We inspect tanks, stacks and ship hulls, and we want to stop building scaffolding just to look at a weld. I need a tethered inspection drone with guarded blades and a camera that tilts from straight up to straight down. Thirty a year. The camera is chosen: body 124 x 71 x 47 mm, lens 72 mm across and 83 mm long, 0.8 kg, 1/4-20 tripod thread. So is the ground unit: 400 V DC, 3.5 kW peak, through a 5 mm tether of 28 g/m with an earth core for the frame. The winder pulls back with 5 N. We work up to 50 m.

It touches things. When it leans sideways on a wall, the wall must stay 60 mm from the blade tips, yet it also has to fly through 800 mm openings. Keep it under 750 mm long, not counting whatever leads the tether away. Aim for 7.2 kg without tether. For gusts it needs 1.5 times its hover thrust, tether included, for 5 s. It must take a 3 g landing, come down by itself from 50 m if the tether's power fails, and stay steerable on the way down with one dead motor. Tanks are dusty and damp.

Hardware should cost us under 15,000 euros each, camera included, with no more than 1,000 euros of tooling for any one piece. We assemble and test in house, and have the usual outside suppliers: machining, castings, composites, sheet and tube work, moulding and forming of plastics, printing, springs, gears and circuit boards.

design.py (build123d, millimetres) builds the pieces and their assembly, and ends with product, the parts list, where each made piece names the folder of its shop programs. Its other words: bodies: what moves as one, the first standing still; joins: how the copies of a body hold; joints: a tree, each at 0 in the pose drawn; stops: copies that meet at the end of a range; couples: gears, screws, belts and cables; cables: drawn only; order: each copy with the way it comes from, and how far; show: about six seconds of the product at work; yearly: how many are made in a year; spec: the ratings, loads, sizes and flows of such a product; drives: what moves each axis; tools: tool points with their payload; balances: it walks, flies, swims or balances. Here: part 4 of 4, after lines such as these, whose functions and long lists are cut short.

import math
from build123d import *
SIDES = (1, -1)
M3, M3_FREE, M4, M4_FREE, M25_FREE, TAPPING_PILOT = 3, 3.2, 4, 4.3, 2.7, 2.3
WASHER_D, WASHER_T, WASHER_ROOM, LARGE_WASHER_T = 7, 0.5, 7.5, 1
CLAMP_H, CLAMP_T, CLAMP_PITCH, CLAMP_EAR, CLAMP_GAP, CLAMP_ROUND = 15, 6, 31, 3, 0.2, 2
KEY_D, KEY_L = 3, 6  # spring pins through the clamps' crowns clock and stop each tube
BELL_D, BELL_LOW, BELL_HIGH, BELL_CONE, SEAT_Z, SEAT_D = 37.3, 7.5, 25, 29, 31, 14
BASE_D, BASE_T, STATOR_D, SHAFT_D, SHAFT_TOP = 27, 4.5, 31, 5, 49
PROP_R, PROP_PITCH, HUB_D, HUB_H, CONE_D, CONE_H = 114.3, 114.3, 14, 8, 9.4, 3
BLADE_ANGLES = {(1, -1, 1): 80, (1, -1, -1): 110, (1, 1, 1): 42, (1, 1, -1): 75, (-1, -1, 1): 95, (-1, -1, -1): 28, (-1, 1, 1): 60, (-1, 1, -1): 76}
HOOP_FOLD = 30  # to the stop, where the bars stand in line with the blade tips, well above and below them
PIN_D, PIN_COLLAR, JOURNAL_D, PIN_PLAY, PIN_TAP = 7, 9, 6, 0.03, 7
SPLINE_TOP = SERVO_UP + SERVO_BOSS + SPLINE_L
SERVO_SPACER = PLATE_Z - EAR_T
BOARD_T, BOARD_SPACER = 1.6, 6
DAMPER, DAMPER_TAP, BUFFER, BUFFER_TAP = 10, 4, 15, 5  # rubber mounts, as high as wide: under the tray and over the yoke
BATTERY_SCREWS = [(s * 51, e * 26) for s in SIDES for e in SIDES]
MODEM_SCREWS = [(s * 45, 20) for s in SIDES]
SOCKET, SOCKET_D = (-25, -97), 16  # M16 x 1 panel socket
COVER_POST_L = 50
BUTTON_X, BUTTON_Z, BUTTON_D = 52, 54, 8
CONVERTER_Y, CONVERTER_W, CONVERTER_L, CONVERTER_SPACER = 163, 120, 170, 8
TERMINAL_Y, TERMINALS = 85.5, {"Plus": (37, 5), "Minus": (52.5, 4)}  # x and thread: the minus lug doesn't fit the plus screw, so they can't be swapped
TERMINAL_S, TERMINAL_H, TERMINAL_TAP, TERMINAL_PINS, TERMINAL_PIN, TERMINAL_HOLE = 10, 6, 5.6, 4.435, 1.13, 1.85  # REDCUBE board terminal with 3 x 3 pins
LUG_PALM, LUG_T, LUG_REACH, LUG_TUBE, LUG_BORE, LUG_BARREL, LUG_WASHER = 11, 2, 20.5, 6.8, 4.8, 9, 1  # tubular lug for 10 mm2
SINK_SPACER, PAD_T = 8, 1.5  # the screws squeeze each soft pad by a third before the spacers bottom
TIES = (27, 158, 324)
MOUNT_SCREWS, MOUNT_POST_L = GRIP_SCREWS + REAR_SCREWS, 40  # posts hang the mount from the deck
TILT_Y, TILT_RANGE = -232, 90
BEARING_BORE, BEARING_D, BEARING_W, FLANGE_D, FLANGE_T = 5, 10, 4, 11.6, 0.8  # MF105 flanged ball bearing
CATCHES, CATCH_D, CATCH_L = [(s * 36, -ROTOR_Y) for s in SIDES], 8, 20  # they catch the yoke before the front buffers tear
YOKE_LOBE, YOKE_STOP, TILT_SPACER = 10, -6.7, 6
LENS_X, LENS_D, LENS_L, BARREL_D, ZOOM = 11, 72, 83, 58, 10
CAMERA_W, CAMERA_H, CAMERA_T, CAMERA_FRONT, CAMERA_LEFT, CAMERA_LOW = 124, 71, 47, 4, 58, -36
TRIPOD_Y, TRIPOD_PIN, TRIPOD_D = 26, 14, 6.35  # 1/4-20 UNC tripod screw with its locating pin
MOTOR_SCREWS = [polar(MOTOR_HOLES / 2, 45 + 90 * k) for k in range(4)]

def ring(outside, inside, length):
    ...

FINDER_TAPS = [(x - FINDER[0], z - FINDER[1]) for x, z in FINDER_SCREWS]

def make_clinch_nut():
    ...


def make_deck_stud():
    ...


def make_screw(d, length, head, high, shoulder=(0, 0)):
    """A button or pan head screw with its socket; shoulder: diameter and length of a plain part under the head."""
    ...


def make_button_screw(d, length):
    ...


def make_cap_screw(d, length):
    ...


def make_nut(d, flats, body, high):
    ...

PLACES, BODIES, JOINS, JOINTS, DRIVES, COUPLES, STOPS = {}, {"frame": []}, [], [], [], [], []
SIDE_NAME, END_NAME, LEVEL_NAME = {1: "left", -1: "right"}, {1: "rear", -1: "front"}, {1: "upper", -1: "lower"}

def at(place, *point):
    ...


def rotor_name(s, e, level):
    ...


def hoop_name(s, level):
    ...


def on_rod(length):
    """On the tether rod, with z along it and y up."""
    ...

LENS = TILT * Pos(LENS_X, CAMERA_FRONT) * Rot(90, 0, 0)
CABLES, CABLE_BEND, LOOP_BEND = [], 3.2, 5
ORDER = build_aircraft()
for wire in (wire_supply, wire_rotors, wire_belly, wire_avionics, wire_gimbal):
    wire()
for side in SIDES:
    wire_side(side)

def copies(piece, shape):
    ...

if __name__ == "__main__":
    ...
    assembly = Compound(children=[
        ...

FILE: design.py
        *copies("Clinch nut", make_clinch_nut()),  # Clinch nut
        *copies("Deck stud", make_deck_stud()),  # Deck stud
        *copies("Spring pin", ring(KEY_D, KEY_D - 1.2, KEY_L)),  # Spring pin
        *copies("Screw M3x5", make_button_screw(3, 5)),  # Screw M3x5
        *copies("Screw M3x6", make_button_screw(3, 6)),  # Screw M3x6
        *copies("Screw M3x8", make_button_screw(3, 8)),  # Screw M3x8
        *copies("Screw M3x12", make_button_screw(3, 12)),  # Screw M3x12
        *copies("Screw M3x14", make_button_screw(3, 14)),  # Screw M3x14
        *copies("Screw M3x16", make_button_screw(3, 16)),  # Screw M3x16
        *copies("Screw M3x20", make_button_screw(3, 20)),  # Screw M3x20
        *copies("Screw M3x25", make_button_screw(3, 25)),  # Screw M3x25
        *copies("Screw M3x30", make_button_screw(3, 30)),  # Screw M3x30
        *copies("Screw M3x35", make_button_screw(3, 35)),  # Screw M3x35
        *copies("Screw M4x6", make_button_screw(4, 6)),  # Screw M4x6
        *copies("Screw M4x10", make_button_screw(4, 10)),  # Screw M4x10
        *copies("Cap screw M3x40", make_cap_screw(3, 40)),  # Cap screw M3x40
        *copies("Screw M2.5x6", make_screw(2.5, 6, 4.7, 1.4)),  # Screw M2.5x6
        *copies("Tapping screw 2.9", make_screw(2.9, 9.5, 5.5, 2.4)),  # Tapping screw 2.9
        *copies("Tapping screw 2.2", make_screw(2.2, 6.5, 4.2, 1.8)),  # Tapping screw 2.2
        *copies("Shoulder screw", make_screw(4, 9.5, 8, 2.4, (BEARING_BORE - 0.02, BEARING_W))),  # Shoulder screw
        *copies("Tripod screw", make_screw(TRIPOD_D, 11, 12, 3.4)),  # Tripod screw
        *copies("Lock nut M3", make_nut(3, 5.5, 2.4, 4)),  # Lock nut M3
        *copies("Lock nut M4", make_nut(4, 7, 3.2, 5)),  # Lock nut M4
        *copies("Washer M3", ring(WASHER_D, M3_FREE, WASHER_T)),  # Washer M3
        *copies("Large washer M4", ring(12, M4_FREE, LARGE_WASHER_T)),  # Large washer M4
        *copies("Propeller nut", make_nut(5, 8, 4.7, 6.2)),  # Propeller nut
    ])


def made(material, finish, **more):
    return {"material": material, "finish": finish, **more}


def bought(name, material, finish, grams, taps=(), depth=5, **more):
    """taps: M3 holes from z = 0 up to depth."""
    threads = [thread(M3, 0.5, (x, y, 0), (x, y, depth)) for x, y in taps] + more.pop("threads", [])
    return {"bought": name, "material": material, "finish": finish, "grams": grams, **({"threads": threads} if threads else {}), **more}


def thread(d, pitch, start, end, male=False):
    return {"male": male, "d": d, "pitch": pitch, "from": list(start), "to": list(end)}


def spacer(length, threaded=False):
    return bought(f"aluminium round spacer M3 x {length}, {'threaded' if threaded else 'plain'}, outside 6", "aluminium", "plain aluminium", round(0.058 * length, 2), [(0, 0)] * threaded, length)


def buffer(kind, size, d, pitch, depth, grams):
    taps = [thread(d, pitch, (0, 0, 0), (0, 0, depth)), thread(d, pitch, (0, 0, size), (0, 0, size - depth))]
    return bought(f"{kind} {size} x {size} M{d}, two tapped holes", "rubber", "black rubber", grams, threads=taps)


ALLOY, PLATE, STAINLESS, GEAR_STEEL = "aluminium 6061-T6", "aluminium 7075-T6", "stainless steel 303", "alloy steel 42CrMo4"
BLACK, WEAVE, BRIGHT, NYLON, GREY_NYLON = "black anodised", "#26282b anodised", "#8d8f91 anodised", "#1c1d1f plastic", "#8d8f91 plastic"
MOTOR = "brushless outrunner motor 3115, 500 KV, 48 V 1500 W, 20 A continuous, 32 A for 10 s, shaft 5"
SERVO = "low-profile brushless servo 40 x 20 x 25, 12 V, 3 N m, 270 deg, metal gears with overload clutch, magnetic encoder"
BEARING = "flanged ball bearing MF105ZZ 5 x 10 x 4"
CAMERA = "full-frame camera 24 MP with 3x lens and zoom motor, 12 V 8 W"
FAN = "high-speed axial fan 40 x 40 x 20 with brushless motor, 12 V 3.7 W, 25 m3/h, 310 Pa, IP68"
TERMINAL = "crimp ring terminal M4, red, 0.5-1.5 mm2"
ROTOR_PLUG = "XT30 upright board socket with its plug, 2 poles, 30 A"
COARSE = {4: 0.7, 5: 0.8}

MADE = {
    "Cross tube": made(ALLOY, WEAVE), "Boom": made(ALLOY, WEAVE), "Tube clamp": made(ALLOY, BRIGHT), "Deck clamp": made(ALLOY, BRIGHT),
    "Upper deck": made(ALLOY, WEAVE), "Lower deck": made(ALLOY, WEAVE), "Deck liner": made("PC", "black plastic"), "Motor plate": made(PLATE, WEAVE),
    "Motor block": made("PA12", "#3b3c3e plastic"), "Red marker": made("PA12", "#7a1620 plastic"), "Boom plug": made("PA12", NYLON), "Elbow plug": made("PA12", NYLON),
    "Hoop elbow": made("aluminium 6063-T6", WEAVE), "Hoop bar": made(ALLOY, WEAVE), "Foot collar": made("PA12", "#303132 plastic"), "Hoop clamp": made(ALLOY, BRIGHT),
    "Plain cheek": made(PLATE, WEAVE), "Mirrored cheek": made(PLATE, WEAVE), "Drive cheek": made(PLATE, WEAVE), "Mate cheek": made(PLATE, WEAVE),
    "Hinge block": made(ALLOY, BRIGHT), "Hinge plate": made(PLATE, WEAVE), "Servo plate": made(PLATE, WEAVE),
    "Pivot pin": made(STAINLESS, "stainless steel"), "Pivot sleeve": made(STAINLESS, "stainless steel"), "Plate post": made(PLATE, BRIGHT),
    "Pinion": made(GEAR_STEEL, "nickel"), "Idler": made(GEAR_STEEL, "nickel"), "Idler stud": made("phosphor bronze", "bronze"),
    "Lamp housing": made(ALLOY, "#4a4b4c anodised"), "Sensor pod": made("PA12", NYLON),
    "Top cover": made("ASA", "#1d252d plastic"), "Belly pan": made("PA12", NYLON),  # pan and deck liner are of flame-retardant grades
    "Rod mount": made("PA12", NYLON), "Tether clamp": made("PA12", NYLON), "Tether rod": made(ALLOY, BRIGHT), "Rod tip": made("PA12", NYLON),
    "Rod knuckle": made("PA12", GREY_NYLON), "Rod spring": made("spring steel", "zinc steel"),
    "Heat sink": made("aluminium 6063-T6", BLACK), "Converter board": made("FR4", "green plastic"), "Distribution board": made("FR4", "green plastic"),
    "LED strip": made("FR4", "#7468d8 plastic"), "LED carrier": made("PC", "#d9d5dc plastic"), "Strip clip": made("PA12", NYLON),
    "Controller tray": made(PLATE, WEAVE),
    "Yoke": made("aluminium 5052-H32", WEAVE), "Cradle": made("PA12", NYLON), "Cradle plate": made(PLATE, WEAVE), "Drive hub": made(PLATE, BRIGHT), "Idle hub": made(PLATE, BRIGHT),
}
BOUGHT = {
    "Motor stator": bought(MOTOR, "aluminium, steel and copper", "#3a2a20 anodised", 64, MOTOR_SCREWS, BASE_T),
    "Motor bell": bought(MOTOR, "aluminium and steel", BLACK, 50, threads=[thread(5, 0.8, (0, 0, SEAT_Z + HUB_H - 2), (0, 0, SHAFT_TOP), True)]),
    "Propeller CCW": bought("propeller 9 x 4.5 CCW, bore 5, for 18000 rpm", "PA6-GF30", NYLON, 10), "Propeller CW": bought("propeller 9 x 4.5 CW, bore 5, for 18000 rpm", "PA6-GF30", NYLON, 10),
    "Propeller washer": bought("conical propeller washer 5 x 14 x 3", "aluminium", BLACK, 0.8),
    "Servo case": bought(SERVO, "aluminium", BLACK, 56),
    "Servo output": bought(SERVO, "steel", "steel", 2, threads=[thread(M3, 0.5, (0, 0, SPLINE_TOP), (0, 0, SPLINE_TOP - 7))]),
    "Bearing outer ring": bought(BEARING, "stainless bearing steel", "steel", 1), "Bearing inner ring": bought(BEARING, "stainless bearing steel", "steel", 0.4),
    "Hoop bush": bought("flanged composite bush 6 x 8 x 4, flange 12", "steel, bronze and PTFE", "steel", 1.13),
    "Camera body": bought(CAMERA, "magnesium", "#17181a paint", 510, threads=[thread(TRIPOD_D, 1.27, (LENS_X, TRIPOD_Y, CAMERA_LOW), (LENS_X, TRIPOD_Y, CAMERA_LOW + 6.5))]),
    "Lens": bought(CAMERA, "PC and glass", "#17181a plastic", 190), "Lens barrel": bought(CAMERA, "PC and glass", "#202123 plastic", 88), "Lens glass": bought(CAMERA, "glass", "#35506b plastic", 17),
    "Range finder": bought("laser range finder 40 m, 5 V 0.5 W", "ABS", NYLON, 14, FINDER_TAPS),
    "Laser pointer": bought("laser pointer module 6 x 18, 5 V, 1 mW", "brass", BLACK, 3),
    "Distance sensor": bought("time-of-flight distance sensor 12 mm, 12 V 0.2 W", "ABS", "#0d0e12 plastic", 2),
    "Pilot camera": bought("sealed analogue HD pilot camera 12 mm, 12 V 1 W", "aluminium", BLACK, 4),
    "Lamp LED": bought("COB LED strip 48 x 8, 12 V 6 W, white", "aluminium", "#f0d878 plastic", 2),
    "Speed controller": bought("brushless motor speed controller 12S, 48 V 35 A, with current limit", "aluminium", BLACK, 28),
    "Flight controller": bought("flight controller with damped inertial sensors and barometer, 5 V 2 W", "ABS", "#d86a1c plastic", 42),
    "Satellite receiver": bought("GNSS receiver with patch aerial and compass, 5 V 0.3 W", "ABS", NYLON, 25),
    "Flow sensor": bought("optical flow camera with lidar to 12 m, 5 V 0.5 W", "ABS", NYLON, 8),
    "Radio receiver": bought("2.4 GHz command receiver with built-in aerial, 5 V 0.2 W", "ABS", NYLON, 4),
    "Brake resistor": bought("wirewound resistor in an aluminium housing, 2.7 ohm 25 W", "aluminium", BLACK, 14),
    "Payload computer": bought("payload computer, 12 V 10 W", "aluminium", "#55585c anodised", 240),
    "Powerline modem": bought("DC powerline modem 100 Mbit/s, 12 V 3 W", "aluminium", "#3c4a56 anodised", 150, MODEM_SCREWS),
    "Converter module": bought("isolated regulated DC-DC converter module 400 V to 48 V, 600 W, with current limit and sharing", "epoxy", "black plastic", 42),
    "Thermal pad": bought("soft silicone thermal gap pad 55 x 22 x 1.5, 5 W/m K, self-adhesive", "silicone rubber", "#8fa0b4 rubber", 5),
    "Battery": bought("lithium polymer battery in a hard case, 12S 44.4 V 1.05 Ah 120C, with protection, balancer, thermistor, discharge switch and XT90 socket", "lithium polymer cells in an ABS case", NYLON, 360,
                      BATTERY_SCREWS, -PIN_TAP),
    "Fan frame": bought(FAN, "PBT-GF30", "black plastic", 23), "Fan rotor": bought(FAN, "PBT-GF30", "dark grey plastic", 12),
    "Tether socket": bought("circular panel socket M16, 2 poles and earth, potted leads, 600 V 12 A", "PA6-GF30", NYLON, 10, threads=[thread(SOCKET_D, 1, (0, 0, 0), (0, 0, 8), True), thread(SOCKET_D, 1, (0, 0, -2), (0, 0, -10), True)]),
    "Socket nut": bought("panel nut M16 x 1", "PA6-GF30", NYLON, 0.4, threads=[thread(SOCKET_D, 1, (0, 0, 0), (0, 0, 3))]),
    "Tether plug": bought("circular cable plug M16 with cord grip, 2 poles and earth, 600 V 12 A", "PA6-GF30", NYLON, 18, threads=[thread(SOCKET_D, 1, (0, 0, -2.5), (0, 0, -10))]),
    "Power socket": bought(ROTOR_PLUG, "PA6 and brass", "yellow plastic", 1.4), "Power plug": bought(ROTOR_PLUG, "PA6 and brass", "yellow plastic", 1),
    **{f"{pole} terminal": bought(f"REDCUBE board terminal 10 x 10, M{d}, 85 A continuous", "brass, tinned", "tin", 4.5, threads=[thread(d, COARSE[d], (0, 0, TERMINAL_H), (0, 0, TERMINAL_H - TERMINAL_TAP))])
       for pole, (_, d) in TERMINALS.items()},
    **{f"{pole} lug": bought(f"tubular cable lug 10 mm2, M{d}, with shrink sleeve", "copper, tinned", "tin", 3.6) for pole, (_, d) in TERMINALS.items()},
    **{f"{pole} screw": bought(f"terminal screw M{d} x 8 with captive spring washer", "zinc steel", "zinc steel", round(0.11 * d * d, 1), threads=[thread(d, COARSE[d], (0, 0, 0), (0, 0, LUG_WASHER - 8), True)])
       for pole, (_, d) in TERMINALS.items()},
    "Battery plug": bought("XT90 cable plug, 2 poles, 45 A continuous, 90 A for a minute", "PA6 and brass", "yellow plastic", 7),
    "Switch plug": bought("keyed signal plug, 2 poles, 2 A", "PA6 and brass", "white plastic", 0.2),
    "Arming button": bought("sealed push button 8 mm, 24 V 0.1 A", "PA6", NYLON, 3, threads=[thread(BUTTON_D, 0.75, (0, 0, 0), (0, 0, -8), True)]),
    "Button nut": bought("panel nut M8 x 0.75", "PA6-GF30", NYLON, 0.2, threads=[thread(BUTTON_D, 0.75, (0, 0, 0), (0, 0, 2))]),
    "Ring terminal": bought(TERMINAL, "copper, tinned", "tin", 0.56), "Terminal sleeve": bought(TERMINAL, "pvc", "red plastic", 0.08),
    "Split grommet": bought("split cable grommet, hole 28, bore 24, sheet 1.5 to 2", "rubber", "black rubber", 1.8),
    "Large grommet": bought("narrow-lipped cable grommet, hole 16, bore 12, sheet 1.5 to 2", "rubber", "black rubber", 1),
    "Small grommet": bought("narrow-lipped cable grommet, hole 12, bore 8, sheet 1.5 to 2", "rubber", "black rubber", 0.7),
    "Motor grommet": bought("narrow-lipped cable grommet, hole 8, bore 6, sheet 2", "rubber", "black rubber", 0.15),
    "Tap grommet": bought("narrow-lipped cable grommet, hole 6, bore 4, sheet 2", "rubber", "black rubber", 0.1),
    "Sleeve grommet": bought("sleeve grommet, hole 12, bore 10, sheet 1.5 to 2", "rubber", "black rubber", 0.4),
    "Tube grommet": bought("narrow-lipped cable grommet, hole 12, bore 10, sheet 0.8", "rubber", "black rubber", 0.3),
    "Rubber buffer": buffer("rubber buffer mount", BUFFER, M4, 0.7, BUFFER_TAP, 7), "Tray damper": buffer("silicone vibration damper", DAMPER, M3, 0.5, DAMPER_TAP, 2.5),
    **dict.fromkeys(("Cable tie", "Loop tie"), bought("cable tie 2.5 x 100, nylon, 80 N", "pa66", "black plastic", 0.3, flexible=True)),
    "Deck post": spacer(2 * CLAMP_H, True), "Cover post": spacer(COVER_POST_L, True), "Corner post": spacer(2 * CLAMP_H, True), "Spacer 6 threaded": spacer(BOARD_SPACER, True), "Spacer 6": spacer(TILT_SPACER),
    "Spacer 8": spacer(SINK_SPACER), "Spacer 8 threaded": spacer(CONVERTER_SPACER, True), "Spacer 15": spacer(round(SERVO_SPACER)),
    "Mount post": spacer(MOUNT_POST_L, True),
    "Catch post": bought("aluminium round spacer M4 x 20, threaded, outside 8", "aluminium", "plain aluminium", 2.1, threads=[thread(M4, 0.7, (0, 0, 0), (0, 0, CATCH_L))]),
    "Washer M3": {"bought": "ISO7089 M3", "finish": "stainless steel"}, "Large washer M4": bought("large or penny washer ISO7093 M4, 12 x 1, zinc steel", "zinc steel", "zinc steel", 0.8),
    "Insert M2.5": {"bought": "INSERT M2.5x4"}, "Clinch nut": {"bought": "CLINCH M3"}, "Deck stud": {"bought": "STUD M4x6"},
    "Spring pin": bought("slotted spring pin ISO8752 3 x 6, stainless", "stainless spring steel", "stainless steel", 0.2),
    **{name: {"bought": f"ISO7380 {name.split()[1]}", "finish": "stainless steel"} for name in PLACES if name.startswith("Screw M")},
    "Cap screw M3x40": {"bought": "ISO4762 M3x40", "finish": "stainless steel"},
    "Tapping screw 2.9": {"bought": "TAPPING 2.9x9.5", "finish": "stainless steel"}, "Tapping screw 2.2": {"bought": "TAPPING 2.2x6.5", "finish": "stainless steel"},
    "Shoulder screw": bought("shoulder screw 5 x 4, M4", "stainless steel", "stainless steel", 1.8, threads=[thread(4, 0.7, (0, 0, -BEARING_W), (0, 0, -9.5), True)]),
    "Tripod screw": bought("camera screw 1/4-20 UNC x 11", "stainless steel", "stainless steel", 4.5, threads=[thread(TRIPOD_D, 1.27, (0, 0, 0), (0, 0, -11), True)]),
    "Lock nut M3": {"bought": "ISO10511 M3", "finish": "stainless steel"}, "Lock nut M4": {"bought": "ISO10511 M4", "finish": "stainless steel"}, "Propeller nut": {"bought": "ISO7040 M5", "finish": "blackened steel"},
}
SPINNING = [rotor_name(*key) for key in BLADE_ANGLES] + [f"{where} fan" for where in (*SIDE_NAME.values(), "bay")]
DRIVEN_HOOPS = [hoop_name(s, s) for s in SIDES]


def flying(second, seconds, **moves):
    return {"move": {**{rotor: 720 * second for rotor in SPINNING}, **moves}, "seconds": seconds, "steady": True}


product = {
    "name": "Tethered inspection multirotor with camera gimbal",
    "yearly": 30,
    "pieces": {**{name: {"folder": name.lower().replace(" ", "_"), **piece} for name, piece in MADE.items()}, **BOUGHT},
    "bodies": BODIES,
    "joins": JOINS,
    "joints": JOINTS,
    "stops": STOPS,
    "couples": COUPLES,
    "drives": DRIVES,  # the hoops fold in the air; on the ground their heels carry the aircraft. In a knock the servo's clutch slips until they lie on the horns, still outside the blades
    # Rails
    #   400 V, 8.8 A, unearthed and watched by the ground unit's insulation monitor, which also ramps it up: tether, socket, orange lead to the converter board.
    #     A fused tap goes to the modem, ahead of the two chokes that keep its carrier from the converter's capacitors.
    #   Earth: the tether's third core, and a green and yellow lead from the socket to its own stud on the lower deck.
    #   48 V, isolated from the 400 V: six converter modules that limit at 68 A together, two bolted lugs on 85 A terminals, red and black 10 mm2 wires to the distribution board.
    #     Hover with the rated 19 N of tether takes 2.9 kW. The flight controller reads the bus's shunt and voltage, keeps the steady draw under the 3.2 kW
    #     that the ground unit's 3.5 kW leaves, and stops a climb where the tether's weight would ask for more.
    #   Brake: from 52 V a chopper puts up to 19 A into the brake resistor, by a pair from its XT30 plug. Each speed controller is set to feed back 2 A at most.
    #   Battery, 44.4 V, 47 Wh: XT90 plug, 4 mm2 wires, shunt, ideal diode to the 48 V bus. It adds what a gust asks above 3.2 kW, up to 85 A for 9 s: full thrust, 165 N on 6.6 kW.
    #     A 0.83 A charger holds it at 3.96 V a cell, 35 Wh, on the ground too. A gauge gives its current, voltage and charge to the flight controller,
    #     which holds it to 85 A, lands when 25 Wh are left and won't take off on less than 30. A landing from 50 m at 3 m/s, flared to 0.5 m/s, takes 21 s and 17 Wh.
    #   12 V, 5 A, three times, on the distribution board: hoop servos; tilt servo, lamps and upper lights; computer, modem, camera and bay fan. Each lead has its fuse.
    #   5 V, 3 A: distribution board, for the flight controller and its sensors.
    #   12 V, 1 A: converter board, for the belly fans and the lower lights. Each lead has its fuse.
    # Drivers, inputs and their cables
    #   Rotor motors, 25 A peak: a 35 A speed controller each, set to 25 A and 17,800 rpm at most; a pair from its XT30 plug and three leads out through the cross tube,
    #     all 1.5 mm2 in FEP, and a signal pair.
    #   Hoop and tilt servos, 2.5 A peak: driver and encoder inside; a three-core lead each, with the flight controller's pulses by way of the board.
    #   Lamps: a three-core lead to each and on to its pod. The right one's third core takes the wall distance to the flight controller, the left one's the pilot's video to the computer.
    #   Zoom motor, range finder, pointer: the camera; two leads on the cradle, and two looped cables, for 12 V and for data, to the computer.
    #   Flight controller: a grey lead each to the board and the computer, and a pair to the battery's switch. Modem: grey lead with 12 V and data.
    #   Satellite receiver with compass, for place and heading in the open; flow camera with lidar, for place and height indoors and for the flare;
    #     radio receiver, for commands if the tether is cut: a grey lead each, with 5 V and data, to the flight controller.
    #   Fans and lights: a two-core lead each from a header.
    #   Stop: the latching button on the ground unit disarms the aircraft and then cuts the 400 V. Disarmed, or with the arming button off,
    #     the flight controller blocks all motor signals and the battery's switch lets no current out. If the 400 V fails by itself, it holds its place and lands on the battery. The land command is a separate one.
    "cables": CABLES,
    "order": list(ORDER),
    "balances": True,  # it flies
    "tools": [{"on": "Lens-1", "at": at(LENS, 0, 0, LENS_L), "payload_kg": 0}],
    "show": [
        {**flying(1, 1), "light": True},
        flying(2, 1, tilt=-TILT_RANGE),
        flying(3.5, 1.5, tilt=TILT_RANGE),
        flying(4.5, 1, tilt=0, zoom=ZOOM),
        flying(5.5, 1, **dict.fromkeys(DRIVEN_HOOPS, HOOP_FOLD)),
        flying(6.5, 1, zoom=0, **dict.fromkeys(DRIVEN_HOOPS, 0)),
    ],
    "spec": {"grams": 7200, "size": [820, None, None], "volts": 400, "watts": 3500, "mates": [["Camera body-1", "1/4-20"]], "loads": [
        {"on": "Tether rod-1", "newtons": 19, "way": [0, 0, -1], "at": at(on_rod(TIES[-1]), 0, 0, 0)},  # 50 m of tether and the winder's pull
        {"on": "Hoop bar-2", "newtons": 110, "way": [0, 0, 1]},  # one side's share of a landing at 3 g
    ]},
}
